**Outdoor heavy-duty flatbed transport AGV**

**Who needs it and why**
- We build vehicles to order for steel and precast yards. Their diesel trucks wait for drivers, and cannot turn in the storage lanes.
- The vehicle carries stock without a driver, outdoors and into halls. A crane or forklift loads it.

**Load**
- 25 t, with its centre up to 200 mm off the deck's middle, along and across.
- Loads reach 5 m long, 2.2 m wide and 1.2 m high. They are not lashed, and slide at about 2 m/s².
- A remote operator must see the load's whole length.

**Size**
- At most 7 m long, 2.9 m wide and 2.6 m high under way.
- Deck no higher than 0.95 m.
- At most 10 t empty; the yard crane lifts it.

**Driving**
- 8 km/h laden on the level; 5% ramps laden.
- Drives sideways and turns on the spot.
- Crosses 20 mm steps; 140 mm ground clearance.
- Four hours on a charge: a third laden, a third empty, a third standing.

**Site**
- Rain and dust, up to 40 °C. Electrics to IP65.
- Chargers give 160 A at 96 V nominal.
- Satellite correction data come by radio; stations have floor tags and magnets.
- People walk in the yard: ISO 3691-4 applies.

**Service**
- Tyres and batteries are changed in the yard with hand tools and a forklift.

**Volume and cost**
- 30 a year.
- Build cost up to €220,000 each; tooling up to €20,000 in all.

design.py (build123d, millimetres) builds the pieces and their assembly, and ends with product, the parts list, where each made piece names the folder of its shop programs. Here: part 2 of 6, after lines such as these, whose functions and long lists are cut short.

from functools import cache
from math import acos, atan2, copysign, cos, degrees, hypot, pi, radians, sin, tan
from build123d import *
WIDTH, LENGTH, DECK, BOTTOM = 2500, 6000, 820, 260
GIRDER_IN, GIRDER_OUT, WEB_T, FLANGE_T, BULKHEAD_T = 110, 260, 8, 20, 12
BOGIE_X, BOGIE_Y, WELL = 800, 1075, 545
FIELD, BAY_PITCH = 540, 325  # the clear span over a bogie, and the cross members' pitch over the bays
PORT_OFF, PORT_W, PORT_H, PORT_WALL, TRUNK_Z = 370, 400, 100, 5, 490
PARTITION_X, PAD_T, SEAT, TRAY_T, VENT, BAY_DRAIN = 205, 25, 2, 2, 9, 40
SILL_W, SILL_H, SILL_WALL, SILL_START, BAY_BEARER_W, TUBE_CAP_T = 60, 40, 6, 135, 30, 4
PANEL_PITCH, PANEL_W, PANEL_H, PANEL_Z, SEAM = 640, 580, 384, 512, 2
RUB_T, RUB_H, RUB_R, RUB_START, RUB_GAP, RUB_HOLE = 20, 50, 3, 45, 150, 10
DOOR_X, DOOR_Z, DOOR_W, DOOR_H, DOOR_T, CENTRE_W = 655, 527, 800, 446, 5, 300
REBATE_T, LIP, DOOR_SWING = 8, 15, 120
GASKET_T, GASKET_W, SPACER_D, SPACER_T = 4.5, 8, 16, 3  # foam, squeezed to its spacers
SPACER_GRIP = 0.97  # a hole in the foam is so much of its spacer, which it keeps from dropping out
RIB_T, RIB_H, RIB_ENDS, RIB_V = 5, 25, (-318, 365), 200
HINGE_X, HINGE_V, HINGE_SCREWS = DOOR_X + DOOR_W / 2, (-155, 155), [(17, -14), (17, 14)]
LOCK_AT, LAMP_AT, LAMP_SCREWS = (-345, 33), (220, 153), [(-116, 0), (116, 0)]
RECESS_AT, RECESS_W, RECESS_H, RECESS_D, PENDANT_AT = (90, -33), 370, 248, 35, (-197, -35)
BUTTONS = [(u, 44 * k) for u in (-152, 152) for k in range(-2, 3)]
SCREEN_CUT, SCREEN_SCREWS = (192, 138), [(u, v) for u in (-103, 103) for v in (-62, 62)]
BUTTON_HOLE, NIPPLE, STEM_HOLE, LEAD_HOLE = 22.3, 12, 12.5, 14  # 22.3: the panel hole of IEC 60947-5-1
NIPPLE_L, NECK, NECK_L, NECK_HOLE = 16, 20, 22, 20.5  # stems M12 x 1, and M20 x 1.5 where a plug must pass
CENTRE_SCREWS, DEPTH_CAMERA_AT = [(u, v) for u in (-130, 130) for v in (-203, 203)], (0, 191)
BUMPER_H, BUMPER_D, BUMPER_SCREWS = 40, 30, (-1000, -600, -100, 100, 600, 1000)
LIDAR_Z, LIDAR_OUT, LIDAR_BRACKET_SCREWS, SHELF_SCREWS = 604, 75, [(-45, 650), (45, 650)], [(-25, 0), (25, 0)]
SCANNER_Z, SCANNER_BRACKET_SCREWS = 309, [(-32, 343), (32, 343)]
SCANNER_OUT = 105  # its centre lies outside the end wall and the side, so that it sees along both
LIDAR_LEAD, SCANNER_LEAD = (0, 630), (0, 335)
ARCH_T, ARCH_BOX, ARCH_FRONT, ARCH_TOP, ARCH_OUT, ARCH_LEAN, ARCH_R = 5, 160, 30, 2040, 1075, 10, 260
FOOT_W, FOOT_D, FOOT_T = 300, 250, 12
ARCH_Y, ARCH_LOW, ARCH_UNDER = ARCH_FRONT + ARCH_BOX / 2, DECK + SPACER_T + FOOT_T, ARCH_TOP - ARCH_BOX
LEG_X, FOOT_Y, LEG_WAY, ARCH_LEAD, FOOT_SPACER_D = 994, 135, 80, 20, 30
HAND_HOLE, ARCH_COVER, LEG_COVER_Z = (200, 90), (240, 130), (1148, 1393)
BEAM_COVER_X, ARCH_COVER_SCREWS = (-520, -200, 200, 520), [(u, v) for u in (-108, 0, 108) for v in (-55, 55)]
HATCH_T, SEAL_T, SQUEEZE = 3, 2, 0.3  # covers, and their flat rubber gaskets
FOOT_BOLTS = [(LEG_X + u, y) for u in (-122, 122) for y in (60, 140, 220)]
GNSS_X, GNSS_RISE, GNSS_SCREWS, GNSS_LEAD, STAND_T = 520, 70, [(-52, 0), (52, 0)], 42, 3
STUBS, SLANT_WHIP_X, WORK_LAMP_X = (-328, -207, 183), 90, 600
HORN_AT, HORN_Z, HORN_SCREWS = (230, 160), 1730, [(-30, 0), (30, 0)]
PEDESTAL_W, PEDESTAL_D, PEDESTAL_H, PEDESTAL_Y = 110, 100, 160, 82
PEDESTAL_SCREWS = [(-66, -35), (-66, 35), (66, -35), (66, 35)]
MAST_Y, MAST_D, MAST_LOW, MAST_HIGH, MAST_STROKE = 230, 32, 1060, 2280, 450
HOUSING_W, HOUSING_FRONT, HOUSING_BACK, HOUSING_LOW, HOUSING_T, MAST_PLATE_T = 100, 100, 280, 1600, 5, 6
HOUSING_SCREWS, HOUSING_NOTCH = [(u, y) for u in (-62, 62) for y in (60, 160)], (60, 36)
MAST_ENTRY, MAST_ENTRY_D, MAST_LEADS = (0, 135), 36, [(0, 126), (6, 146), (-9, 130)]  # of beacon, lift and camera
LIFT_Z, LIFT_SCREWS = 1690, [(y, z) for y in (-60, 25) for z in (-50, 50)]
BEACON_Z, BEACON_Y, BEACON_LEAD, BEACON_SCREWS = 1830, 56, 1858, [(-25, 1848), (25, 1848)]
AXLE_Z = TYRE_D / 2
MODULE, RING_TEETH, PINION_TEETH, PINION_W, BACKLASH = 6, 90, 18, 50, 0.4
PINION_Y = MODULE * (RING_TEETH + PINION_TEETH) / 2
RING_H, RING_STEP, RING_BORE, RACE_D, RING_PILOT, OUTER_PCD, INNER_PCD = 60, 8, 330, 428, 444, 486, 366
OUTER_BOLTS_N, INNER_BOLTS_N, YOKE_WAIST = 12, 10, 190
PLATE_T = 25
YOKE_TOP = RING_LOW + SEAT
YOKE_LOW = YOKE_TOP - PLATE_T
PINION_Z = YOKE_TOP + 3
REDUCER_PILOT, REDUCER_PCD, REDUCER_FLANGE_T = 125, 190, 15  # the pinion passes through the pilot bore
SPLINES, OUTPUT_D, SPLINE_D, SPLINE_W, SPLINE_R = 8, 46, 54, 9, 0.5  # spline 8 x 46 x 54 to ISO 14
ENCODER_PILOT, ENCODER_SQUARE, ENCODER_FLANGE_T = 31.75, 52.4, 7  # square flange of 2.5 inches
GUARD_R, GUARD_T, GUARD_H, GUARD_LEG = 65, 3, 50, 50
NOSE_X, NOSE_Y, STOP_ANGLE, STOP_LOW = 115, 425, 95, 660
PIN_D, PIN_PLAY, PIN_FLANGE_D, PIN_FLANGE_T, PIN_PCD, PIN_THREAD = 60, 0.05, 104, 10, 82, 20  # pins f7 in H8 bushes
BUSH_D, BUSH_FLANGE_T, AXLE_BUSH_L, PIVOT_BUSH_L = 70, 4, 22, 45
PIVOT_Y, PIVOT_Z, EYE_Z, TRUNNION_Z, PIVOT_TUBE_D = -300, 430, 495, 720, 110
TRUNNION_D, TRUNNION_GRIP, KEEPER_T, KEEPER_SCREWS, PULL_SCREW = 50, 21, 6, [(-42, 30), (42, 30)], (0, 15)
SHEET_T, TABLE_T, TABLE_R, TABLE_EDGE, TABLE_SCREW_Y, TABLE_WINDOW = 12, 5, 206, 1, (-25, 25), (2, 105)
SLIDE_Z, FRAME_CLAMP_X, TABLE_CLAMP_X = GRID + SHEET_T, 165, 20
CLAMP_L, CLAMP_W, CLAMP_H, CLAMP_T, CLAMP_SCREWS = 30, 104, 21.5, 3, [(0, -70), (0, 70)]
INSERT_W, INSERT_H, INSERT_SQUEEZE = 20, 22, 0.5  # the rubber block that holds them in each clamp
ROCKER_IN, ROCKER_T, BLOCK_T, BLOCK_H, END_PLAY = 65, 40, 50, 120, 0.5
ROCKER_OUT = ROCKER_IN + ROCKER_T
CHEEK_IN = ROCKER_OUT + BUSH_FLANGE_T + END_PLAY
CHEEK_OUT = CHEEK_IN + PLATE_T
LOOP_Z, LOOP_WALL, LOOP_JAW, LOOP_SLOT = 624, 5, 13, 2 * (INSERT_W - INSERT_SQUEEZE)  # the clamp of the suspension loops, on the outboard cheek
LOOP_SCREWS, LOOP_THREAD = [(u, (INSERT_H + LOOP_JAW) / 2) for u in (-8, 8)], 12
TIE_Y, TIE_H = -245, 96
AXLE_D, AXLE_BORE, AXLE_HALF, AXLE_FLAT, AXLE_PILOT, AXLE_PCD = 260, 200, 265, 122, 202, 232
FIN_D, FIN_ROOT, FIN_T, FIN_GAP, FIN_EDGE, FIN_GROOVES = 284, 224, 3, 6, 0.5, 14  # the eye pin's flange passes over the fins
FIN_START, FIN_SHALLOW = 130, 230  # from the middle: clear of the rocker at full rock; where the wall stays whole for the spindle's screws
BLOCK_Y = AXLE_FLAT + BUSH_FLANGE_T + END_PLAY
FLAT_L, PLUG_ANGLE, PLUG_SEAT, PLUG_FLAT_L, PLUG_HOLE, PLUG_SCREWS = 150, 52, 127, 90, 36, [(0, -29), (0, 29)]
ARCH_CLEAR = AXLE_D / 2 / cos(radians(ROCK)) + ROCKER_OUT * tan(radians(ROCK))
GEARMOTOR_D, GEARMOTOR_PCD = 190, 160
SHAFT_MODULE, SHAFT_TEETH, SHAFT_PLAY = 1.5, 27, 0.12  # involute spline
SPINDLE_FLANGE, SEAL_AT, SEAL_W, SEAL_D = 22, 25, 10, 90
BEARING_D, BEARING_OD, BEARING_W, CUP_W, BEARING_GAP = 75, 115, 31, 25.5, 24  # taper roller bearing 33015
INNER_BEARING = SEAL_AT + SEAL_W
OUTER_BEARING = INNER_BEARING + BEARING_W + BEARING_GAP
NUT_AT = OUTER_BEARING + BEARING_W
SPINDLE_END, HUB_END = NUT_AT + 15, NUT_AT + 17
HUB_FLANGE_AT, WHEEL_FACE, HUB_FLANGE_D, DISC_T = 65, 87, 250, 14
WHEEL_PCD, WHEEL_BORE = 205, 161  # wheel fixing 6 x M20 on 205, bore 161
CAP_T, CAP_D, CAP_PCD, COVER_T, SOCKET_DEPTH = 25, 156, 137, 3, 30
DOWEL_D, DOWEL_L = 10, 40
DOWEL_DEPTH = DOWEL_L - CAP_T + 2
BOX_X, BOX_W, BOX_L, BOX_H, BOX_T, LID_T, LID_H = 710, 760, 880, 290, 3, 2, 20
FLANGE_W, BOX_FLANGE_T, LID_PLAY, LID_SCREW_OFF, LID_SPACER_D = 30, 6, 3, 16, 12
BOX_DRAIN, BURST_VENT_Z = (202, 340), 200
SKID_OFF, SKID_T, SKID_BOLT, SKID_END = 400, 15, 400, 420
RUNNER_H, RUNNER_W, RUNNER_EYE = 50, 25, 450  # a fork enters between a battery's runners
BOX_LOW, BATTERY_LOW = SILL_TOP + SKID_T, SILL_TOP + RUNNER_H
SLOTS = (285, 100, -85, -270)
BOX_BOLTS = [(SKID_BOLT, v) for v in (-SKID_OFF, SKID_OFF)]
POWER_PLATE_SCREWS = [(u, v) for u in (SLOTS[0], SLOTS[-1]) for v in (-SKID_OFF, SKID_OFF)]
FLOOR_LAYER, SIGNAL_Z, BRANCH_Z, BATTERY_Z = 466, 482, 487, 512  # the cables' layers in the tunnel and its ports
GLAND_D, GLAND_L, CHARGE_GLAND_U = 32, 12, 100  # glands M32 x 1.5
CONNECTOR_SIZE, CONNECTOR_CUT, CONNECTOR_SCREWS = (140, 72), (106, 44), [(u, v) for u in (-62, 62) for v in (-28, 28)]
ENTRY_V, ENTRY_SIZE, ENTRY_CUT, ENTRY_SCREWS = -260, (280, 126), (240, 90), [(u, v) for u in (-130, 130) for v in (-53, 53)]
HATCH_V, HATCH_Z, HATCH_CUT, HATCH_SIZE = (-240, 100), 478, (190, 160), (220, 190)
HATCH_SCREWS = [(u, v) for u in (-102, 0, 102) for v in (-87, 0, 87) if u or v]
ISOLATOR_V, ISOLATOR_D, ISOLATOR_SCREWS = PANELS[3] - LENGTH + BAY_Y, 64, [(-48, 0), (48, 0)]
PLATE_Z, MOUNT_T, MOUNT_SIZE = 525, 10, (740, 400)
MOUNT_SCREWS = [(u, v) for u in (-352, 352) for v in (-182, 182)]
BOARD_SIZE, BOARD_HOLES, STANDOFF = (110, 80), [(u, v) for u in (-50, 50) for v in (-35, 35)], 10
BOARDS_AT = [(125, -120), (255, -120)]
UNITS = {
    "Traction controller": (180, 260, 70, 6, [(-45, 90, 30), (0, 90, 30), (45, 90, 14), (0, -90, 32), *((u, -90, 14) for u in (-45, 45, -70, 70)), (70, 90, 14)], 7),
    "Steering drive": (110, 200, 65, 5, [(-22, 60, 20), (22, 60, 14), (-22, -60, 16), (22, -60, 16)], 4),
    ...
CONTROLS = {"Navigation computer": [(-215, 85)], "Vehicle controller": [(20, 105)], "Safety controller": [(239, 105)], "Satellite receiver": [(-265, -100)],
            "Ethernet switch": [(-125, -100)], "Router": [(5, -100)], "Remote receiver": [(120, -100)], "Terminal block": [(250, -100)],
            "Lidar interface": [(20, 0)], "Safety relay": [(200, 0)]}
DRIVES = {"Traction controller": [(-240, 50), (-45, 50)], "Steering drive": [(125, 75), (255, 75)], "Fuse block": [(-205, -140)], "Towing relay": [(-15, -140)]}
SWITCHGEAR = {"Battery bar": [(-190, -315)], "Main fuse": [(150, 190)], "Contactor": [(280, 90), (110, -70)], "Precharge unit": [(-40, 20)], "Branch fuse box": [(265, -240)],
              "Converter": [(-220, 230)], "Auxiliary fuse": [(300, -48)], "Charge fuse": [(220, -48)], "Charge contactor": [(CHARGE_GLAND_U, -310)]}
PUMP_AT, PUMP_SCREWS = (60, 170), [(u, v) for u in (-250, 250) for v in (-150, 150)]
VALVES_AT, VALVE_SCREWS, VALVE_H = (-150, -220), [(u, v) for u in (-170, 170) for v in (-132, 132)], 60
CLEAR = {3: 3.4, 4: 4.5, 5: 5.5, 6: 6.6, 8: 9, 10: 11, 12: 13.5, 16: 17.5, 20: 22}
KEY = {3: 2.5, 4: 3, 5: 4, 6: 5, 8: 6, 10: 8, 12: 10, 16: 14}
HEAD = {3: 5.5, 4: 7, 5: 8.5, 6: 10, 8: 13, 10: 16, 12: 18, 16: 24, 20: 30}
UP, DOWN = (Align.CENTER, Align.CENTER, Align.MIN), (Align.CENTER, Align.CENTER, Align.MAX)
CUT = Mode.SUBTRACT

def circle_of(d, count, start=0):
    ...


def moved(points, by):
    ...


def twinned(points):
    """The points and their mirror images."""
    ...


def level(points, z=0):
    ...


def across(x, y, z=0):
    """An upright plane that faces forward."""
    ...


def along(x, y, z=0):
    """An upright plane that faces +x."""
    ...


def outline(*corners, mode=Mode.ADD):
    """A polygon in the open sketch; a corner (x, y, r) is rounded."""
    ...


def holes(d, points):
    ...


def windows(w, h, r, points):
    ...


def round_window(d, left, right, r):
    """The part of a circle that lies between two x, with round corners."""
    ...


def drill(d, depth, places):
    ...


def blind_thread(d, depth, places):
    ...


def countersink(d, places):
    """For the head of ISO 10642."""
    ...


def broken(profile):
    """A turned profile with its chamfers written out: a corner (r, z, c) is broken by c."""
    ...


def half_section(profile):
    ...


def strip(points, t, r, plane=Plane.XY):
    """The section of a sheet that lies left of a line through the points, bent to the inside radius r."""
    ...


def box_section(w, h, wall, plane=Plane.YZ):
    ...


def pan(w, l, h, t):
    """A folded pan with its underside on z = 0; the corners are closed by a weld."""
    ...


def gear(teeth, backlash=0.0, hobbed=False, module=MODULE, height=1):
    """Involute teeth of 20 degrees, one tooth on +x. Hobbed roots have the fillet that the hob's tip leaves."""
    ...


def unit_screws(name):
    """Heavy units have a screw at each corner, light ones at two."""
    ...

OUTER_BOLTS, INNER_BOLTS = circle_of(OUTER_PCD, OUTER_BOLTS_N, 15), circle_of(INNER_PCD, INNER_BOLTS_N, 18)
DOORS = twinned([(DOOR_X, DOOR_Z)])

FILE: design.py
def make_door_rebate():
    with BuildPart() as plate:
        with BuildSketch():
            with Locations((0, DOOR_Z - 2)):
                Rectangle(2 * HINGE_X + 24, DOOR_H + 22)
            windows(DOOR_W - 2 * LIP, DOOR_H - 2 * LIP, 8, DOORS)
            windows(CENTRE_W - 76, DOOR_H - 2 * LIP, 8, [(0, DOOR_Z)])
            holes(8, moved(CENTRE_SCREWS, (0, DOOR_Z)))
        extrude(amount=REBATE_T / 2, both=True)
    return plate.part


def make_door_gasket():
    with BuildPart() as gasket:
        with BuildSketch():
            RectangleRounded(DOOR_W - 2 * SEAM, DOOR_H - 2 * SEAM, 6)
            RectangleRounded(DOOR_W - 2 * (SEAM + GASKET_W), DOOR_H - 2 * (SEAM + GASKET_W), 4, mode=CUT)
        extrude(amount=GASKET_T)
    return gasket.part


def make_centre_gasket():
    with BuildPart() as gasket:
        with BuildSketch():
            RectangleRounded(CENTRE_W - 2 * SEAM, DOOR_H - 2 * SEAM, 6)
            RectangleRounded(CENTRE_W - 74, DOOR_H - 2 * LIP + 2, 8, mode=CUT)
            holes(SPACER_D, CENTRE_SCREWS)
        extrude(amount=GASKET_T)
    return gasket.part


def make_end_door(controls=False):
    """The hinges are on +x."""
    with BuildPart() as door:
        with BuildSketch():
            RectangleRounded(DOOR_W - 2 * SEAM, DOOR_H - 2 * SEAM, 6)
            holes(5, [(DOOR_W / 2 - u, v + dv) for u, v in HINGE_SCREWS for dv in HINGE_V] + moved(LAMP_SCREWS, LAMP_AT))
            holes(BUTTON_HOLE, [LOCK_AT])
            holes(14, [LAMP_AT])
            if controls:
                windows(RECESS_W, RECESS_H, 3, [RECESS_AT])
                holes(BUTTON_HOLE, [PENDANT_AT])
        extrude(amount=DOOR_T / 2, both=True)
    return door.part


def make_control_door():
    return make_end_door(controls=True)


def make_door_stiffener():  # keeps the door flat on its gasket
    lock, hinges = RIB_ENDS
    with BuildPart() as rib:
        extrude(strip([(hinges, RIB_V), (lock, RIB_V), (lock, -RIB_V), (hinges, -RIB_V)], RIB_T, 2 * RIB_T), RIB_H / 2, both=True)
    return rib.part


RECESS_T = 2


def make_control_recess():
    with BuildPart() as recess:
        pan(RECESS_W + 2 * RECESS_T, RECESS_H + 2 * RECESS_T, RECESS_D, RECESS_T)
        with BuildSketch():
            RectangleRounded(*SCREEN_CUT, 1)
            with Locations(*BUTTONS):
                Circle(BUTTON_HOLE / 2)
            with Locations(*SCREEN_SCREWS):
                Circle(CLEAR[4] / 2)
        extrude(amount=RECESS_T, mode=CUT)
    return recess.part


def make_centre_panel():
    with BuildPart() as panel:
        with BuildSketch():
            RectangleRounded(CENTRE_W - 2 * SEAM, DOOR_H - 2 * SEAM, 6)
            holes(CLEAR[8], CENTRE_SCREWS)
            holes(NECK_HOLE, [DEPTH_CAMERA_AT])
        extrude(amount=-DOOR_T)
    return panel.part


NUMBER_PLATE_T = 1.5


def make_number_plate():
    with BuildPart() as plate:
        with BuildSketch():
            RectangleRounded(297, 210, 6)
        extrude(amount=NUMBER_PLATE_T)
    return plate.part


BUMPER_LEAD = 18


def make_bumper_rail():
    with BuildPart() as rail:
        with BuildSketch(Plane.YZ):
            RectangleRounded(BUMPER_D, BUMPER_H, RUB_R)
        extrude(amount=WIDTH / 2, both=True)
        drill(CLEAR[8], BUMPER_D, [across(u, -BUMPER_D / 2) for u in BUMPER_SCREWS])
        drill(BUMPER_LEAD, BUMPER_D, [across(0, -BUMPER_D / 2)])
    return rail.part


BRACKET_T, BRACKET_LEAD = 4, 18
LIDAR_W, LIDAR_REACH, LIDAR_HOOD, SCANNER_W, SCANNER_REACH, SCANNER_HOOD = 130, 140, (745, 680), 96, 125, (384, 384)


def tongue_bracket(w, line, back, screws, lead):
    """A back, and a tongue with a round end, folded from a strip that lies left of the line of (height, distance from the wall)."""
    root, tip = (Vector(0, *corner) for corner in (line[1], max(line, key=lambda corner: corner[1])))
    with BuildPart() as bracket:
        extrude(strip(line, BRACKET_T, BRACKET_T, Plane.YZ), w / 2, both=True)
        with BuildSketch(Plane(tip, (1, 0, 0), Vector(1, 0, 0).cross(tip - root))):
            Rectangle(2 * w, w)
            with Locations((0, -w / 2)):
                Circle(w / 2, mode=CUT)
        extrude(amount=2 * BRACKET_T, both=True, mode=CUT)
        drill(CLEAR[6], BRACKET_T, level(screws, back + BRACKET_T))
        drill(BRACKET_LEAD, BRACKET_T, level([lead], back + BRACKET_T))
    return bracket.part


def shelf(w, top, reach, out, screws, lead):
    """It lies on its hood's back, and both share two screws."""
    low = top - BRACKET_T
    with BuildPart() as bracket:
        add(tongue_bracket(w, [(low, reach), (low, BRACKET_T), (screws[0][1] + 14, BRACKET_T)], BRACKET_T, screws, lead))
        drill(CLEAR[5], BRACKET_T, [Pos(u, top, out) * Rot(-90, 0, 0) for u, _ in SHELF_SCREWS])
    return bracket.part


def make_lidar_bracket():
    return shelf(LIDAR_W, LIDAR_Z, LIDAR_REACH, LIDAR_OUT, LIDAR_BRACKET_SCREWS, LIDAR_LEAD)


def make_scanner_bracket():
    return shelf(SCANNER_W, SCANNER_Z, SCANNER_REACH, SCANNER_OUT, SCANNER_BRACKET_SCREWS, SCANNER_LEAD)


def make_lidar_hood():
    return tongue_bracket(LIDAR_W, [(LIDAR_Z, 0), (LIDAR_HOOD[0], 0), (LIDAR_HOOD[1], LIDAR_REACH)], 0, LIDAR_BRACKET_SCREWS, LIDAR_LEAD)


def make_scanner_hood():
    return tongue_bracket(SCANNER_W, [(SCANNER_Z, 0), (SCANNER_HOOD[0], 0), (SCANNER_HOOD[1], SCANNER_REACH)], 0, SCANNER_BRACKET_SCREWS, SCANNER_LEAD)


# ======== Arch
def arch_line(inset, low=ARCH_LOW):
    """The arch's outline, moved in by inset, from the right foot to the left."""
    foot, top = ARCH_OUT - inset / cos(radians(ARCH_LEAN)), ARCH_TOP - inset
    right = [(foot - (z - ARCH_LOW) * tan(radians(ARCH_LEAN)), z) for z in (low, top)]
    return right + [(-x, z) for x, z in right[::-1]]


DOME_CAMERA_AT = (0, ARCH_TOP - ARCH_BOX / 2)
BEAM_COVERS = [(x, DOME_CAMERA_AT[1]) for x in BEAM_COVER_X]
# on the legs' inner faces, about the arch's middle plane
LEG_COVERS = [Rot(0, 0, turn) * Pos(arch_line(ARCH_BOX, z)[0][0], 0, z) * Rot(0, -90 - ARCH_LEAN, 0) for turn in (0, 180) for z in LEG_COVER_Z]


def make_arch_back(camera=False):
    with BuildPart() as face:
        with BuildSketch():
            corners = []
            for line, r in ((arch_line(0), ARCH_R), (arch_line(ARCH_BOX)[::-1], ARCH_R - ARCH_BOX)):
                corners += [line[0], (*line[1], r), (*line[2], r), line[3]]
            outline(*corners)
            if camera:
                holes(NECK_HOLE, [DOME_CAMERA_AT])
            else:
                windows(*HAND_HOLE, 20, BEAM_COVERS)
                holes(5, [p for at in BEAM_COVERS for p in moved(ARCH_COVER_SCREWS, at)])
        extrude(amount=ARCH_T / 2, both=True)
    return face.part


def make_arch_face():
    return make_arch_back(camera=True)


PEDESTAL_LEAD = 25
TOP_LEADS = [*twinned([(GNSS_X, GNSS_LEAD)]), (0, PEDESTAL_Y - ARCH_Y + PEDESTAL_LEAD)]


def make_arch_outer_strip():
    with BuildPart() as band:
        line = arch_line(0, ARCH_LOW + ARCH_T * sin(radians(ARCH_LEAN)))
        extrude(strip(line, ARCH_T, ARCH_R - ARCH_T, Plane.XZ), ARCH_BOX / 2 - ARCH_T, both=True)
        for d, spots in ((5, twinned(moved(GNSS_SCREWS, (GNSS_X, 0))) + moved(PEDESTAL_SCREWS, (0, PEDESTAL_Y - ARCH_Y))),
                         (STEM_HOLE, [(x, 0) for x in (*STUBS, SLANT_WHIP_X)]), (ARCH_LEAD, TOP_LEADS)):
            drill(d, ARCH_T, level(spots, ARCH_TOP))
    return band.part


HORN_LEAD = (HORN_AT[0] + 80, HORN_AT[1])


def make_arch_inner_strip():
    with BuildPart() as band:
        extrude(strip(arch_line(ARCH_BOX)[::-1], ARCH_T, ARCH_R - ARCH_BOX, Plane.XZ), ARCH_BOX / 2 - ARCH_T, both=True)
        for d, spots in ((5, moved(HORN_SCREWS, HORN_AT) + HOUSING_SCREWS), (NECK_HOLE, twinned([(WORK_LAMP_X, ARCH_Y - 30)])), (ARCH_LEAD, [HORN_LEAD]), (MAST_ENTRY_D, [MAST_ENTRY])):
            drill(d, ARCH_T, level(moved(spots, (0, -ARCH_Y)), ARCH_UNDER + ARCH_T))
        with BuildSketch(*map(Plane, LEG_COVERS)):
            RectangleRounded(*HAND_HOLE, 20)
        extrude(amount=-ARCH_T, mode=CUT)
        drill(5, ARCH_T, [place * p for place in LEG_COVERS for p in level(ARCH_COVER_SCREWS)])
    return band.part


def screwed_cover(size, t, d, screws, window=None):
    """A screwed cover, or with a window its gasket."""
    with BuildPart() as plate:
        with BuildSketch():
            RectangleRounded(*size, 8)
            holes(CLEAR[d], screws)
            if window:
                windows(*window, 20, [(0, 0)])
        extrude(amount=t)
    return plate.part


def make_arch_cover():
    return screwed_cover(ARCH_COVER, HATCH_T, 5, ARCH_COVER_SCREWS)


def make_arch_gasket():
    return screwed_cover(ARCH_COVER, SEAL_T, 5, ARCH_COVER_SCREWS, HAND_HOLE)


def foot_plate(t, bolt_hole):
    with BuildPart() as foot:
        with BuildSketch():
            with Locations((0, FOOT_Y)):
                RectangleRounded(FOOT_W, FOOT_D, 20)
            holes(bolt_hole, moved(FOOT_BOLTS, (-LEG_X, 0)))
            holes(LEG_WAY, [(0, ARCH_Y)])
        extrude(amount=t)
    return foot.part


def make_arch_foot():
    return foot_plate(FOOT_T, CLEAR[16])


def make_foot_gasket():  # the bolts draw the foot down on spacers that lie in its holes
    return foot_plate(GASKET_T, SPACER_GRIP * FOOT_SPACER_D)


def make_antenna_stand():
    with BuildPart() as stand:
        right = [(26, GNSS_RISE - STAND_T), (38, 0), (64, 0)]
        extrude(strip([(-x, z) for x, z in right[::-1]] + right, STAND_T, STAND_T, Plane.XZ), 20, both=True)
        drill(CLEAR[5], STAND_T, level(GNSS_SCREWS, STAND_T))
        drill(16.5, STAND_T, [Pos(0, 0, GNSS_RISE)])  # for the 5/8-11 UNC survey thread
    return stand.part


HORN_NECK, FORK_W, DRIVER_R, DRIVER_END = 100, 32, 48, 130
FORK_H = ARCH_UNDER - HORN_Z + FORK_W / 2


def make_horn_bracket():
    drop = ARCH_UNDER - HORN_Z
    with BuildPart() as bracket:
        x = HORN_NECK / 2 + BRACKET_T
        extrude(strip([(x, -FORK_H), (x, 0), (-x, 0), (-x, -FORK_H)], BRACKET_T, 2 * BRACKET_T, Plane.XZ), FORK_W / 2, both=True)
        drill(CLEAR[5], BRACKET_T, level(HORN_SCREWS))
        drill(CLEAR[6], 2 * x, [along(x, 0, -drop)])
    return bracket.part


PEDESTAL_T, PEDESTAL_WALL = 4, 3


def make_pedestal_base():
    with BuildPart() as plate:
        with BuildSketch():
            RectangleRounded(150, PEDESTAL_D + 4, 4)
            holes(CLEAR[5], PEDESTAL_SCREWS)
            windows(80, 76, 8, [(0, 0)])
        extrude(amount=PEDESTAL_T)
    return plate.part


def make_pedestal_tube():
    with BuildPart() as tube:
        extrude(box_section(PEDESTAL_W, PEDESTAL_D, PEDESTAL_WALL, Plane.XY), PEDESTAL_H)
    return tube.part


def make_pedestal_cap():
    with BuildPart() as plate:
        with BuildSketch():
            RectangleRounded(PEDESTAL_W, PEDESTAL_D, 4.5)
            holes(CLEAR[5], SHELF_SCREWS)
            holes(ARCH_LEAD, [(0, PEDESTAL_LEAD)])
        extrude(amount=PEDESTAL_T)
    return plate.part


HOUSING_TOP, NOTCH_R = ARCH_UNDER - MAST_PLATE_T, 6


def make_mast_housing():
    x = HOUSING_W / 2
    with BuildPart() as housing:
        foot = Plane((0, (HOUSING_FRONT + HOUSING_BACK) / 2, HOUSING_LOW))
        extrude(box_section(HOUSING_W, HOUSING_BACK - HOUSING_FRONT, HOUSING_T, foot), HOUSING_TOP - HOUSING_LOW)
        drill(CLEAR[6], HOUSING_T, [along(x, y, z) for y, z in moved(LIFT_SCREWS, (MAST_Y, LIFT_Z))])
        drill(5, HOUSING_T, [across(u, HOUSING_FRONT, z) for u, z in BEACON_SCREWS])
        drill(LEAD_HOLE, HOUSING_T, [across(0, HOUSING_FRONT, BEACON_LEAD)])
        with BuildSketch(Plane(across(0, HOUSING_FRONT, HOUSING_LOW))):
            RectangleRounded(HOUSING_NOTCH[0], 2 * HOUSING_NOTCH[1], NOTCH_R)
        extrude(amount=-HOUSING_T, mode=CUT)
    return housing.part


def make_mast_plate():
    with BuildPart() as plate:
        with BuildSketch():
            outline((-74, 45, 6), (74, 45, 6), (74, 180, 6), (56, 180, 4), (56, HOUSING_BACK + 6, 6), (-56, HOUSING_BACK + 6, 6), (-56, 180, 4), (-74, 180, 6))
            holes(CLEAR[5], HOUSING_SCREWS)
            holes(MAST_ENTRY_D + 8, [MAST_ENTRY])  # room for the grommet's lip
            holes(MAST_D + 4, [(0, MAST_Y)])
        extrude(amount=MAST_PLATE_T)
    return plate.part


def make_beacon_bracket():
    with BuildPart() as bracket:
        line = [(HOUSING_FRONT - 85, BEACON_Z), (HOUSING_FRONT, BEACON_Z), (HOUSING_FRONT, BEACON_Z + 40)]
        extrude(strip(line, BRACKET_T, BRACKET_T, Plane.YZ), 44, both=True)
        drill(CLEAR[5], BRACKET_T, [across(u, HOUSING_FRONT - BRACKET_T, z) for u, z in BEACON_SCREWS])
        drill(LEAD_HOLE, BRACKET_T, [across(0, HOUSING_FRONT - BRACKET_T, BEACON_LEAD)])
        drill(NIPPLE, BRACKET_T, [Pos(0, BEACON_Y, BEACON_Z + BRACKET_T)])  # the beacon screws in, and its nut locks it
    return bracket.part


# ======== Bogie
PIN_SCREWS = circle_of(PIN_PCD, 2)
REDUCER_SCREWS, ENCODER_SCREWS = circle_of(REDUCER_PCD, 6), twinned([(ENCODER_SQUARE / 2, s * ENCODER_SQUARE / 2) for s in (-1, 1)])
RING_SEAT, YOKE_DRAINS = (RING_BORE - 10, RACE_D + 0.1), twinned([(88, -345)])


def pin_bore(at, t, d):
    """With its lead-ins."""
    drill(d, t, [Pos(*at, t / 2)])
    for turn in (0, 180):
        with Locations(Pos(*at) * Rot(turn, 0, 0) * Pos(0, 0, t / 2)):
            Cone(d / 2, d / 2 + 1, 1, align=DOWN, mode=CUT)


def pin_seat(at, t):
    """A bore for a pin, and the two threads for the pin's flange."""
    pin_bore(at, t, PIN_D)
    drill(10, t, level(moved(PIN_SCREWS, at), t / 2))


def make_yoke_plate():
    """Its waist clears the tyres by 8 at full bump and rock. The cylinder, with its accumulators, and the leads pass through its window."""
    waist = [(YOKE_WAIST, -125, 60), (YOKE_WAIST, -54, 30), (YOKE_WAIST - 16, 0, 100), (YOKE_WAIST, 54, 30), (YOKE_WAIST, 125, 60)]
    side = [(80, -398, 15), (145, -370, 15), (145, -200, 30), *waist, (NOSE_X, 225, 30), (NOSE_X, NOSE_Y, 5)]
    with BuildPart() as plate:
        with BuildSketch():
            outline(*side, *[(-c[0], *c[1:]) for c in side[::-1]])
            round_window(RING_BORE, -ROCKER_OUT, ROCKER_OUT, 20)
            holes(16, INNER_BOLTS)
            holes(REDUCER_PILOT, [(0, PINION_Y)])
            holes(12, moved(REDUCER_SCREWS, (0, PINION_Y)))
            holes(ENCODER_PILOT, [(0, -PINION_Y)])
            holes(VENT, YOKE_DRAINS)
        extrude(amount=-PLATE_T)
        with BuildSketch():
            Circle(RING_SEAT[1] / 2)
            Circle(RING_SEAT[0] / 2, mode=CUT)
        extrude(amount=-SEAT, mode=CUT)
        blind_thread(5, 11, [p * Rot(180, 0, 0) for p in level(moved(ENCODER_SCREWS, (0, -PINION_Y)), -PLATE_T)])
    return plate.part


GUARD_PORT = PINION_Z - YOKE_TOP + 9


def make_pinion_guard():
    """Open toward the ring. Its port takes the grease brush, or the key for the encoder's set screw."""
    with BuildPart() as guard:
        with BuildSketch():
            for r, mode in ((GUARD_R + GUARD_T, Mode.ADD), (GUARD_R, CUT)):
                SlotCenterPoint((0, -GUARD_LEG), (0, 0), 2 * r, mode=mode)
            with Locations((0, -GUARD_LEG)):
                Rectangle(4 * GUARD_R, 4 * GUARD_R, align=(Align.CENTER, Align.MAX), mode=CUT)
        extrude(amount=GUARD_H)
        drill(10, 3 * GUARD_T, [Rot(0, 0, 180) * across(0, -GUARD_R - GUARD_T, GUARD_PORT)])
    return guard.part


def make_yoke_cheek():
    with BuildPart() as cheek:
        with BuildSketch():
            outline((PIVOT_Y - 65, YOKE_LOW), (PIVOT_Y - 65, PIVOT_Z - 65, 55), (PIVOT_Y + 55, PIVOT_Z - 65, 55), (-110, 605, 60), (120, 625, 12), (120, YOKE_LOW))
        extrude(amount=PLATE_T / 2, both=True)
        pin_seat((PIVOT_Y, PIVOT_Z), PLATE_T)
        drill(CLEAR[5], PLATE_T, level(moved(LOOP_SCREWS, (0, LOOP_Z)), PLATE_T / 2))
    return cheek.part


def make_yoke_tie():
    with BuildPart() as tie:
        with BuildSketch():
            outline((-CHEEK_IN, -TIE_H), (CHEEK_IN, -TIE_H), (CHEEK_IN, -12), (CHEEK_IN - 12, 0), (12 - CHEEK_IN, 0), (-CHEEK_IN, -12))
        extrude(amount=FLANGE_T / 2, both=True)
    return tie.part


def make_trunnion_lug():
    low, top = YOKE_TOP - TRUNNION_Z, SLIDE_Z - TABLE_T - TRUNNION_Z
    with BuildPart() as lug:
        with BuildSketch():
            outline((-65, low), (65, low), (65, top, 15), (-65, top, 15))
        extrude(amount=PLATE_T / 2, both=True)
        pin_bore((0, 0), PLATE_T, TRUNNION_D)
        drill(6, PLATE_T, level(KEEPER_SCREWS, PLATE_T / 2))
        blind_thread(5, 9, [Pos(y, top, 0) * Rot(-90, 0, 0) for y in TABLE_SCREW_Y])
    return lug.part


def make_pin_keeper():
    """It draws its trunnion pin clear of the cylinder inside the slewing ring's bore, so that the cylinder lifts out from above."""
    with BuildPart() as keeper:
        with BuildSketch():
            side = [(14, 3, 6), (14, 18, 3), (55, 18, 4), (55, 42, 4)]
            outline(*side, *[(-c[0], *c[1:]) for c in side[::-1]])
            holes(CLEAR[6], [*KEEPER_SCREWS, PULL_SCREW])
        extrude(amount=KEEPER_T)
        countersink(6, level([*KEEPER_SCREWS, PULL_SCREW], KEEPER_T))
    return keeper.part


TABLE_SCREWS = twinned([(CHEEK_IN + PLATE_T / 2, y) for y in TABLE_SCREW_Y])


def make_turntable():
    """Closes the pad's bore, and turns with the yoke. Its clamp is on -x, next to the steering axis, and the leads go down beyond it."""
    with BuildPart() as table:
        with BuildSketch():
            Circle(TABLE_R)
            round_window(RING_BORE, *TABLE_WINDOW, 10)
        extrude(amount=-TABLE_T)
        chamfer(table.edges().group_by(Axis.Z)[-1], TABLE_EDGE)  # the leads slide over these edges
        drill(CLEAR[5], TABLE_T, level(TABLE_SCREWS))
        drill(6, TABLE_T, level(moved(CLAMP_SCREWS, (-TABLE_CLAMP_X, 0))))
        countersink(5, level(TABLE_SCREWS))
    return table.part


def make_slide_sheet():
    """The ring's bolt heads stand in its holes, below its face. The girder is on -x."""
    inner, edge = FRAME_CLAMP_X - CLAMP_L / 2 - BOGIE_X, FIELD / 2 - 5
    with BuildPart() as sheet:
        with BuildSketch():
            outline((inner, -edge, 10), (edge, -edge, 10), (edge, edge, 10), (inner, edge, 10))
            holes(2 * TABLE_R + 4, [(0, 0)])
            holes(34, OUTER_BOLTS)
            holes(CLEAR[6], moved(CLAMP_SCREWS, (FRAME_CLAMP_X - BOGIE_X, 0)))
        extrude(amount=SHEET_T)
    return sheet.part


def make_line_clamp():
    """It grips both motors' leads in their inserts; the other lines are tied to these at its mouth, and lie free between the clamps."""
    right = [(CLAMP_W / 2, CLAMP_H), (CLAMP_W / 2, 0), (CLAMP_SCREWS[1][1] + 10, 0)]
    with BuildPart() as clamp:
        extrude(strip([(-y, z) for y, z in right[::-1]] + right, CLAMP_T, CLAMP_T, Plane.YZ), CLAMP_L / 2, both=True)
        drill(CLEAR[6], CLAMP_T, level(CLAMP_SCREWS, CLAMP_T))
    return clamp.part


def make_loop_clamp():
    """Drawn against the yoke's cheek, it squeezes two inserts side by side. Its origin is the middle of the slot's mouth."""
    with BuildPart() as clamp:
        with Locations((0, (LOOP_JAW - LOOP_WALL) / 2)):
            Box(CLAMP_L, LOOP_WALL + INSERT_H + LOOP_JAW, LOOP_SLOT + LOOP_WALL, align=DOWN)
        Box(CLAMP_L, INSERT_H, LOOP_SLOT, align=DOWN, mode=CUT)
        blind_thread(5, LOOP_THREAD, level(LOOP_SCREWS))
    return clamp.part

def make_rocker_side():
    """About the axle's centre. The arch stops the axle's rocking."""
    pivot, eye, leg = (PIVOT_Y, PIVOT_Z - AXLE_Z), (0, EYE_Z - AXLE_Z), BLOCK_Y + BLOCK_T + 10
    with BuildPart() as side:
        with BuildSketch():
            outline((leg, -70, 10), (leg, 90, 80), (50, eye[1] + 62, 60), (-50, eye[1] + 62, 200), (pivot[0] - 75, pivot[1] + 75, 70),
                    (pivot[0] - 75, pivot[1] - 75, 70), (pivot[0] + 40, pivot[1] - 75, 40), (-leg, -30, 40), (-leg, -70, 10))
            with Locations((0, -100)):
                SlotCenterToCenter(200, 2 * ARCH_CLEAR, rotation=90, mode=CUT)
            holes(PIVOT_TUBE_D + 0.4, [pivot])
        extrude(amount=ROCKER_T / 2, both=True)
        pin_seat(eye, ROCKER_T)
    return side.part


def make_rocker_block():
    with BuildPart() as block:
        Box(2 * ROCKER_IN, BLOCK_H, BLOCK_T)
        drill(PIN_D, BLOCK_T, [Pos(0, 0, BLOCK_T / 2)])
        blind_thread(10, PIN_THREAD, level(PIN_SCREWS, BLOCK_T / 2))
        with Locations(Pos(0, 0, BLOCK_T / 2)):
            Cone(PIN_D / 2, PIN_D / 2 + 1, 1, align=DOWN, mode=CUT)
    return block.part


PIVOT_TUBE = [(BUSH_D / 2, -ROCKER_OUT, 1), (PIVOT_TUBE_D / 2, -ROCKER_OUT, 1), (PIVOT_TUBE_D / 2, ROCKER_OUT, 1), (BUSH_D / 2, ROCKER_OUT, 1)]


def turned(profile):
    with BuildPart() as part:
        revolve(half_section(profile), Axis.Z)
    return part.part


def make_pivot_tube():
    return turned(PIVOT_TUBE)


def bush_profile(length):
    """Pressed in 0.08 tight, which closes its bore to H8."""
    bore, seat = PIN_D / 2 + 0.05, BUSH_D / 2 + 0.04
    return [(bore, -length, 0.5), (seat, -length, 1), (seat, 0), (42, 0), (42, BUSH_FLANGE_T, 0.5), (bore, BUSH_FLANGE_T, 1)]


def make_pivot_bush():
    return turned(bush_profile(PIVOT_BUSH_L))


def make_axle_bush():
    return turned(bush_profile(AXLE_BUSH_L))


PIN_LENGTHS = {"pivot": 2 * CHEEK_OUT, "eye": 2 * ROCKER_OUT, "axle": BLOCK_T + BUSH_FLANGE_T + AXLE_BUSH_L}


PIN_RELIEF, RELIEF_R, GREASE_BORE, GREASE_CROSS = 0.5, 1.5, 9, 5
GREASE_AT = {"pivot": CHEEK_OUT - ROCKER_OUT + PIVOT_BUSH_L + 8, "axle": PIN_LENGTHS["axle"] - AXLE_BUSH_L / 2}


def pin_profile(length):
    r = (PIN_D - PIN_PLAY) / 2
    return [(0, -length), (r, -length, 2), (r, 0), (PIN_FLANGE_D / 2, 0), (PIN_FLANGE_D / 2, PIN_FLANGE_T, 1), (0, PIN_FLANGE_T)]


def flanged_pin(kind):
    """With a round relief for the grinding wheel. Pins in bronze are greased; the cylinder brings its own dry bushes."""
    profile = broken(pin_profile(PIN_LENGTHS[kind]))
    r = profile[3][0]
    with BuildPart() as pin:
        with BuildSketch(Plane.XZ):
            outline(*profile[:3], (r, -2.7), (r - PIN_RELIEF, -2), (r - PIN_RELIEF, 0, RELIEF_R), *profile[4:])
        revolve(axis=Axis.Z)
        drill(CLEAR[10], PIN_FLANGE_T, level(PIN_SCREWS, PIN_FLANGE_T))
        if kind in GREASE_AT:
            drill(10, PIN_FLANGE_T + 2, [Pos(0, 0, PIN_FLANGE_T)])  # M10 x 1
            drill(GREASE_BORE, PIN_FLANGE_T + GREASE_AT[kind] + 4, [Pos(0, 0, PIN_FLANGE_T)])
            with Locations((0, 0, -GREASE_AT[kind] - 4)):
                Cone(0, GREASE_BORE / 2, 0.3 * GREASE_BORE, align=DOWN, mode=CUT)
            drill(GREASE_CROSS, PIN_D, [along(PIN_D / 2, 0, -GREASE_AT[kind])])
    return pin.part


def make_pivot_pin():
    return flanged_pin("pivot")


def make_eye_pin():
    return flanged_pin("eye")


def make_axle_pin():
    return flanged_pin("axle")


TRUNNION_L = PLATE_T + TRUNNION_GRIP
TRUNNION_PIN = [(0, -TRUNNION_L), ((TRUNNION_D - PIN_PLAY) / 2, -TRUNNION_L, 1), ((TRUNNION_D - PIN_PLAY) / 2, 0, 1), (0, 0)]


def make_trunnion_pin():
    with BuildPart() as pin:
        revolve(half_section(TRUNNION_PIN), Axis.Z)
        blind_thread(6, 12, level([PULL_SCREW]))
    return pin.part


PINION_TIP, WASHER_SEAT, WASHER_T = MODULE * (PINION_TEETH / 2 + 1), 9, 8
PINION = [(OUTPUT_D / 2, 0, 1), (PINION_TIP, 0, 1), (PINION_TIP, PINION_W, 1), (33, PINION_W, 0.5), (33, PINION_W - WASHER_SEAT, 0.8), (OUTPUT_D / 2, PINION_W - WASHER_SEAT)]


def make_steering_pinion():
    with BuildPart() as pinion:
        extrude(gear(PINION_TEETH, BACKLASH, hobbed=True), PINION_W)
        revolve(half_section(PINION), Axis.Z, mode=Mode.INTERSECT)
        with BuildSketch():
            with PolarLocations(0, SPLINES // 2, angular_range=180):
                RectangleRounded(SPLINE_D, SPLINE_W, SPLINE_R)
        extrude(amount=PINION_W, mode=CUT)
    return pinion.part


def make_pinion_washer():
    with BuildPart() as washer:
        Cylinder(32, WASHER_T, align=DOWN)
        drill(CLEAR[8], WASHER_T, [Pos()])
        countersink(8, [Pos()])
    return washer.part


ENCODER_HUB, ENCODER_FACE = 18, 16
ENCODER_PINION = [(5.02, 0, 0.5), (16, 0, 0.5), (16, ENCODER_HUB), (PINION_TIP, ENCODER_HUB), (PINION_TIP, ENCODER_HUB + ENCODER_FACE), (5.02, ENCODER_HUB + ENCODER_FACE, 0.5)]


def make_encoder_pinion():
    with BuildPart() as pinion:
        extrude(gear(PINION_TEETH, BACKLASH, hobbed=True), ENCODER_HUB + ENCODER_FACE)
        revolve(half_section(ENCODER_PINION), Axis.Z, mode=Mode.INTERSECT)
        drill(5, 13, [Pos(-16, 0, ENCODER_HUB / 2) * Rot(0, -90, 0)])
    return pinion.part


SPINDLE_SCREWS, GEARMOTOR_SCREWS = circle_of(AXLE_PCD, 8, 22.5), circle_of(GEARMOTOR_PCD, 6)
CAP_SCREWS, CAP_DOWELS, WHEEL_BOLTS = circle_of(CAP_PCD, 6, 30), circle_of(CAP_PCD, 3), circle_of(WHEEL_PCD, 6)
PLUG_SEATS = [Rot(0, 0, s * PLUG_ANGLE) * Pos(0, PLUG_SEAT, 0) * Rot(-90, 0, 0) for s in (-1, 1)]
AXLE_END = [(AXLE_D / 2, FIN_START), (FIN_D / 2, FIN_START, FIN_EDGE), (FIN_D / 2, AXLE_HALF, 1),
            (AXLE_PILOT / 2, AXLE_HALF, 1), (AXLE_PILOT / 2, AXLE_HALF - 10), (AXLE_BORE / 2, AXLE_HALF - 10)]
AXLE = [(r, -z, *c) for r, z, *c in AXLE_END[::-1]] + AXLE_END
GROOVES = [(FIN_ROOT if z < FIN_SHALLOW else AXLE_D, s * (z - FIN_GAP / 2))  # root and middle of each
           for s in (-1, 1) for z in (FIN_START + (k + 1) * (FIN_T + FIN_GAP) for k in range(FIN_GROOVES))]


def fin_groove(root, z):
    """Its section, which also breaks the edges of the fins beside it."""
    flank = [(root / 2, FIN_GAP / 2), (FIN_D / 2 - FIN_EDGE, FIN_GAP / 2), (FIN_D / 2 + FIN_EDGE, FIN_GAP / 2 + 2 * FIN_EDGE)]
    return [(r, z - half) for r, half in flank] + [(r, z + half) for r, half in flank[::-1]]


def make_axle_housing():
    """Its axis is z, and y points up. Each motor's seat is bored together with its spindle's pilot. The fins steer with the wheels, so the wind runs along them."""
    with BuildPart() as housing:
        revolve(half_section(AXLE), Axis.Z)
        with BuildSketch(Plane.XZ):
            for root, z in GROOVES:
                outline(*fin_groove(root, z))
        revolve(axis=Axis.Z, mode=CUT)
        for turn in (0, 180):
            face = Rot(0, turn, 0) * Pos(AXLE_FLAT, 0, 0) * Rot(0, 90, 0)
            with Locations(face):
                Box(FLAT_L, AXLE_D, 20, align=UP, mode=CUT)
                Cone(BUSH_D / 2, BUSH_D / 2 + 1, 1, align=DOWN, mode=CUT)
            drill(BUSH_D, 40, [face])
            blind_thread(12, 24, [Rot(0, turn, 0) * p for p in level(SPINDLE_SCREWS, AXLE_HALF)])
        with Locations(*PLUG_SEATS):  # for the motors' plugs
            Box(AXLE_D / 2, PLUG_FLAT_L, 10, align=UP, mode=CUT)
        drill(PLUG_HOLE, 40, PLUG_SEATS)
        blind_thread(5, 12, [seat * p for seat in PLUG_SEATS for p in level(PLUG_SCREWS)])
        drill(VENT, 40, [across(0, -AXLE_D / 2)])  # drain
    return housing.part


SPINDLE_BORE, SPIGOT_H, RELIEF = 46, 8, 4
SPINDLE = [(SPINDLE_BORE / 2, 0, 1), (GEARMOTOR_D / 2 + 0.03, 0), (GEARMOTOR_D / 2 + 0.03, -SPIGOT_H, 1), (AXLE_PILOT / 2 - 0.03, -SPIGOT_H, 1), (AXLE_PILOT / 2 - 0.03, 0),
           (AXLE_D / 2, 0, 1), (AXLE_D / 2, SPINDLE_FLANGE, 1), (SEAL_D / 2, SPINDLE_FLANGE, 2), (SEAL_D / 2, INNER_BEARING, 1), (BEARING_D / 2, INNER_BEARING),
           (BEARING_D / 2, NUT_AT - RELIEF - 1), (BEARING_D / 2 - 1.5, NUT_AT - RELIEF - 1), (BEARING_D / 2 - 1.5, NUT_AT - 1), (BEARING_D / 2, NUT_AT - 1),
           (BEARING_D / 2, SPINDLE_END, 1.5), (SPINDLE_BORE / 2, SPINDLE_END, 1)]


def make_spindle():
    with BuildPart() as spindle:
        revolve(half_section(SPINDLE), Axis.Z)
        drill(CLEAR[12], SPINDLE_FLANGE, level(SPINDLE_SCREWS, SPINDLE_FLANGE))
        drill(CLEAR[10], SPINDLE_FLANGE, level(GEARMOTOR_SCREWS, SPINDLE_FLANGE))
        drill(18, 10, level(GEARMOTOR_SCREWS, SPINDLE_FLANGE))
    return spindle.part


HUB_SHOULDER, HUB_R, CUP_SEAT = 104, WHEEL_BORE / 2 - 0.1, (BEARING_OD - 0.06) / 2  # seats P7
HUB = [(CUP_SEAT, SEAL_AT, 1), (HUB_R, SEAL_AT, 1), (HUB_R, HUB_FLANGE_AT, 3), (HUB_FLANGE_D / 2, HUB_FLANGE_AT, 1), (HUB_FLANGE_D / 2, WHEEL_FACE, 1), (HUB_R, WHEEL_FACE),
       (HUB_R, HUB_END, 1), (CUP_SEAT, HUB_END, 1), (CUP_SEAT, OUTER_BEARING), (HUB_SHOULDER / 2, OUTER_BEARING),
       (HUB_SHOULDER / 2, INNER_BEARING + BEARING_W), (CUP_SEAT, INNER_BEARING + BEARING_W)]


def make_hub():
    with BuildPart() as hub:
        revolve(half_section(HUB), Axis.Z)
        drill(20, WHEEL_FACE - HUB_FLANGE_AT, level(WHEEL_BOLTS, WHEEL_FACE))
        blind_thread(10, 22, level(CAP_SCREWS, HUB_END))
        drill(DOWEL_D, DOWEL_DEPTH, level(CAP_DOWELS, HUB_END))
        with Locations(*level(CAP_DOWELS, HUB_END - DOWEL_DEPTH)):
            Cone(0, DOWEL_D / 2, 0.3 * DOWEL_D, align=DOWN, mode=CUT)
    return hub.part


SPLINE_BORE, SPLINE_TIP = SHAFT_MODULE * (SHAFT_TEETH - 1.4), SHAFT_MODULE * (SHAFT_TEETH + 2)
DRIVE_CAP = [(SPLINE_BORE / 2, 0), (51, 0), (51, -3), (CUP_SEAT - 0.08, -3, 0.5), (CUP_SEAT - 0.08, 0), (CAP_D / 2, 0, 0.5), (CAP_D / 2, CAP_T, 1), (SPLINE_BORE / 2, CAP_T)]


def hexagon(across_flats):
    RegularPolygon(across_flats / 2, 6, major_radius=False)


def spline_socket():
    """The section of a bore that takes the half shaft."""
    return gear(SHAFT_TEETH, module=SHAFT_MODULE, height=1.15)


def make_drive_cap():
    """Three spring pins pass the torque to the hub. Cap and cover are bedded in flange sealant."""
    with BuildPart() as cap:
        revolve(half_section(DRIVE_CAP), Axis.Z)
        extrude(spline_socket(), CAP_T, mode=CUT)
        drill(CLEAR[10], CAP_T, level(CAP_SCREWS, CAP_T))
        drill(DOWEL_D, CAP_T, level(CAP_DOWELS, CAP_T))
    return cap.part


def make_hub_cover():
    with BuildPart() as cover:
        with BuildSketch():
            Circle(CAP_D / 2 + 1)
            holes(CLEAR[10], CAP_SCREWS)
        extrude(amount=COVER_T)
    return cover.part


SHAFT_L = SOCKET_DEPTH + HUB_END + CAP_T - 1
HALF_SHAFT = [(0, 0), (SPLINE_TIP / 2, 0, 1.5), (SPLINE_TIP / 2, SHAFT_L, 1.5), (0, SHAFT_L)]


def make_half_shaft():
    with BuildPart() as shaft:
        extrude(gear(SHAFT_TEETH, SHAFT_PLAY, hobbed=True, module=SHAFT_MODULE), SHAFT_L)
        revolve(half_section(HALF_SHAFT), Axis.Z, mode=Mode.INTERSECT)
    return shaft.part


# ======== Boxes and mounting plates
def box_wall(side, v, z):
    """A place on the box's inboard (-1) or outboard (1) wall, facing out."""
    return Rot(0, 0, 90 - 90 * side) * along(BOX_W / 2, side * v, z)


BURST_VENT = across(SLOTS[0], -BOX_L / 2, BURST_VENT_Z)
CONNECTOR = Rot(0, 0, 180) * across(-SLOTS[0], -BOX_L / 2, BATTERY_Z - BATTERY_LOW)
ENTRY, CHARGE_GLAND = box_wall(-1, ENTRY_V, TRUNK_Z - BOX_LOW), across(CHARGE_GLAND_U, -BOX_L / 2, TRUNK_Z - BOX_LOW)
HATCHES, ISOLATOR = [box_wall(1, v, HATCH_Z - BOX_LOW) for v in HATCH_V], box_wall(1, ISOLATOR_V, TRUNK_Z - BOX_LOW)


def equipment_box():
    pan(BOX_W, BOX_L, BOX_H, BOX_T)
    drill(CLEAR[8], BOX_T, level([(u, v) for u in SLOTS for v in (-SKID_OFF, SKID_OFF)], BOX_T))
    drill(STEM_HOLE, BOX_T, level([BOX_DRAIN], BOX_T))


def opening(place, size, r, d, screws):
    """A window in a box's wall, with the holes round it."""
    with BuildSketch(Plane(place)) as window:
        RectangleRounded(*size, r)
        with Locations(*screws):
            Circle(d / 2)
    extrude(window.sketch, -BOX_T, mode=CUT)


def make_battery_box():
    with BuildPart() as box:
        equipment_box()
        opening(CONNECTOR, CONNECTOR_CUT, 5, CLEAR[5], CONNECTOR_SCREWS)
        drill(GLAND_D + 0.5, BOX_T, [BURST_VENT])
    return box.part


def make_power_box():
    """Its hatches lie behind two side panels, with the fuses and contactors next to them."""
    with BuildPart() as box:
        equipment_box()
        opening(ENTRY, ENTRY_CUT, 5, CLEAR[5], ENTRY_SCREWS)
        for hatch in HATCHES:
            opening(hatch, HATCH_CUT, 20, 4, HATCH_SCREWS)
        drill(GLAND_D + 0.5, BOX_T, [CHARGE_GLAND])
        drill(ISOLATOR_D + 2, BOX_T, [ISOLATOR])
        drill(CLEAR[5], BOX_T, [ISOLATOR * p for p in level(ISOLATOR_SCREWS)])
    return box.part


def make_hatch():
    return screwed_cover(HATCH_SIZE, HATCH_T, 4, HATCH_SCREWS)


def make_hatch_gasket():
    return screwed_cover(HATCH_SIZE, SEAL_T, 4, HATCH_SCREWS, HATCH_CUT)


FLANGE_SIZE, FLANGE_TOP = (BOX_W + 2 * FLANGE_W, BOX_L + 2 * FLANGE_W), BOX_H + BOX_FLANGE_T
LID_TOP = FLANGE_TOP + SPACER_T + LID_T
LID_SCREWS = [(u * (BOX_W / 2 + LID_SCREW_OFF) / 3, v * (BOX_L / 2 + LID_SCREW_OFF) / 3) for u in (-3, -1, 1, 3) for v in (-3, -1, 1, 3) if 3 in (abs(u), abs(v))]


def box_frame(t, inset, screw_hole):
    with BuildPart() as frame:
        with BuildSketch():
            RectangleRounded(*(size - 2 * inset for size in FLANGE_SIZE), 8)
            windows(BOX_W - 2 * BOX_T, BOX_L - 2 * BOX_T, 3, [(0, 0)])
            holes(screw_hole, LID_SCREWS)
        extrude(amount=t)
    return frame.part


def make_box_flange():
    """Welded tight on the box's edge, as the gasket's flat seat; the lid's screws stand outside the box's wall."""
    return box_frame(BOX_FLANGE_T, 0, 6)


def make_lid_gasket():
    """The screws draw the lid down on spacers that lie in its holes."""
    return box_frame(GASKET_T, 1, SPACER_GRIP * LID_SPACER_D)


def make_box_lid():
    """Drawn open side up. Its skirt stiffens it, and drips clear of the flange."""
    with BuildPart() as lid:
        pan(*(size + 2 * (LID_PLAY + LID_T) for size in FLANGE_SIZE), LID_H, LID_T)
        drill(CLEAR[6] + 1, LID_T, level(LID_SCREWS, LID_T))
    return lid.part


def make_skid():
    with BuildPart() as skid:
        with BuildSketch():
            RectangleRounded(2 * SKID_END, SILL_W - 10, 5)
            holes(CLEAR[8] + 1, [(SKID_BOLT, 0)])
            holes(8, [(u, 0) for u in SLOTS])
        extrude(amount=SKID_T)
    return skid.part


def make_battery_runner():
    """Its toe slides under the catch, and its eye takes a shackle to draw the battery onto a fork."""
    toe, on_edge = 5 - BOX_W / 2, lambda u: Pos(u, RUNNER_H, 0) * Rot(-90, 0, 0)
    with BuildPart() as runner:
        with BuildSketch():
            outline((-SKID_END, 0, 6), (RUNNER_EYE + 28, 0, 10), (RUNNER_EYE + 28, RUNNER_H, 10), (toe, RUNNER_H), (toe, SKID_T, 5), (-SKID_END, SKID_T, 6))
            holes(26, [(RUNNER_EYE, RUNNER_H / 2)])
        extrude(amount=RUNNER_W / 2, both=True)
        drill(CLEAR[8] + 1, RUNNER_H, [on_edge(SKID_BOLT)])
        blind_thread(8, 14, [on_edge(u) for u in SLOTS])
    return runner.part


BUSBAR_T, SLOT_PITCH = 5, SLOTS[0] - SLOTS[1]


def make_busbar():
    with BuildPart() as bar:
        with BuildSketch():
            RectangleRounded(SLOT_PITCH + 36, 36, 5)
            holes(CLEAR[8] + 1, [(-SLOT_PITCH / 2, 0), (SLOT_PITCH / 2, 0)])
        extrude(amount=BUSBAR_T)
    return bar.part


def mounting_plate(size, screws, layout, posts=(), drain=None):
    with BuildPart() as plate:
        with BuildSketch():
            RectangleRounded(*size, 8)
            holes(CLEAR[8], screws)
            for name, spots in layout.items():
                holes(UNITS[name][3], [p for at in spots for p in moved(unit_screws(name), at)])
            if posts:
                holes(3, posts)
            if drain:
                holes(32, [drain])
        extrude(amount=MOUNT_T)
    return plate.part


BOARD_POSTS = [p for at in BOARDS_AT for p in moved(BOARD_HOLES, at)]


def make_control_plate():
    return mounting_plate(MOUNT_SIZE, MOUNT_SCREWS, CONTROLS)


def make_drive_plate():
    return mounting_plate(MOUNT_SIZE, MOUNT_SCREWS, DRIVES, BOARD_POSTS)


def make_power_plate():
    return mounting_plate((700, 840), POWER_PLATE_SCREWS, SWITCHGEAR, drain=BOX_DRAIN)


def make_hydraulic_plate():
    with BuildPart() as plate:
        with BuildSketch():
            RectangleRounded(2 * SKID_END, 2 * SKID_OFF + 50, 10)
            holes(CLEAR[8] + 1, BOX_BOLTS)
            holes(8, moved(PUMP_SCREWS, PUMP_AT) + moved(VALVE_SCREWS, VALVES_AT))
        extrude(amount=MOUNT_T)
    return plate.part


BOARD_T, BOARD_R, BOARD_PLUG, RELEASE_PLUG = 1.6, 3, 42, (-26, -32)


def make_brake_board():
    with BuildPart() as board:
        with BuildSketch():
            RectangleRounded(*BOARD_SIZE, BOARD_R)
            holes(3.2, BOARD_HOLES)
        extrude(amount=BOARD_T)
    return board.part


# ======== Bought: fasteners
@cache
def make_screw(name):
    """A screw by its standard's name, such as "ISO4762 M8x20"."""
    standard, size = name.split()
    d, length = (int(n) for n in size[1:].split("x"))
    key, top = KEY[min(d, 16)], 0
    with BuildPart() as screw:
        Cylinder(d / 2, length, align=DOWN)
        if standard == "ISO4017":
            with BuildSketch():
                hexagon(HEAD[d])
            extrude(amount=0.65 * d)
        elif standard == "ISO4762":
            top = d
            Cylinder(HEAD[d] / 2, top, align=UP)
        elif standard == "ISO7380":
            top, key, r = 0.55 * d, 0.63 * d, {3: 2.85, 4: 3.8, 5: 4.75}.get(d, 0.875 * d)
            with BuildSketch(Plane.XZ):
                with BuildLine():
                    Polyline((0.42 * d, top), (0, top), (0, 0), (r, 0), (r, 0.1 * d))
                    RadiusArc((r, 0.1 * d), (0.42 * d, top), -0.8 * d)
                make_face()
            revolve(axis=Axis.Z)
        elif standard == "ISO10642":
            key = 0.63 * d
            Cone(d / 2, 1.12 * d, 0.62 * d, align=DOWN)
        if standard != "ISO4017":
            with BuildSketch(Plane.XY.offset(top)):
                hexagon(d / 2 if standard == "ISO4026" else key)
            extrude(amount=-0.35 * d, mode=CUT)
    return screw.part
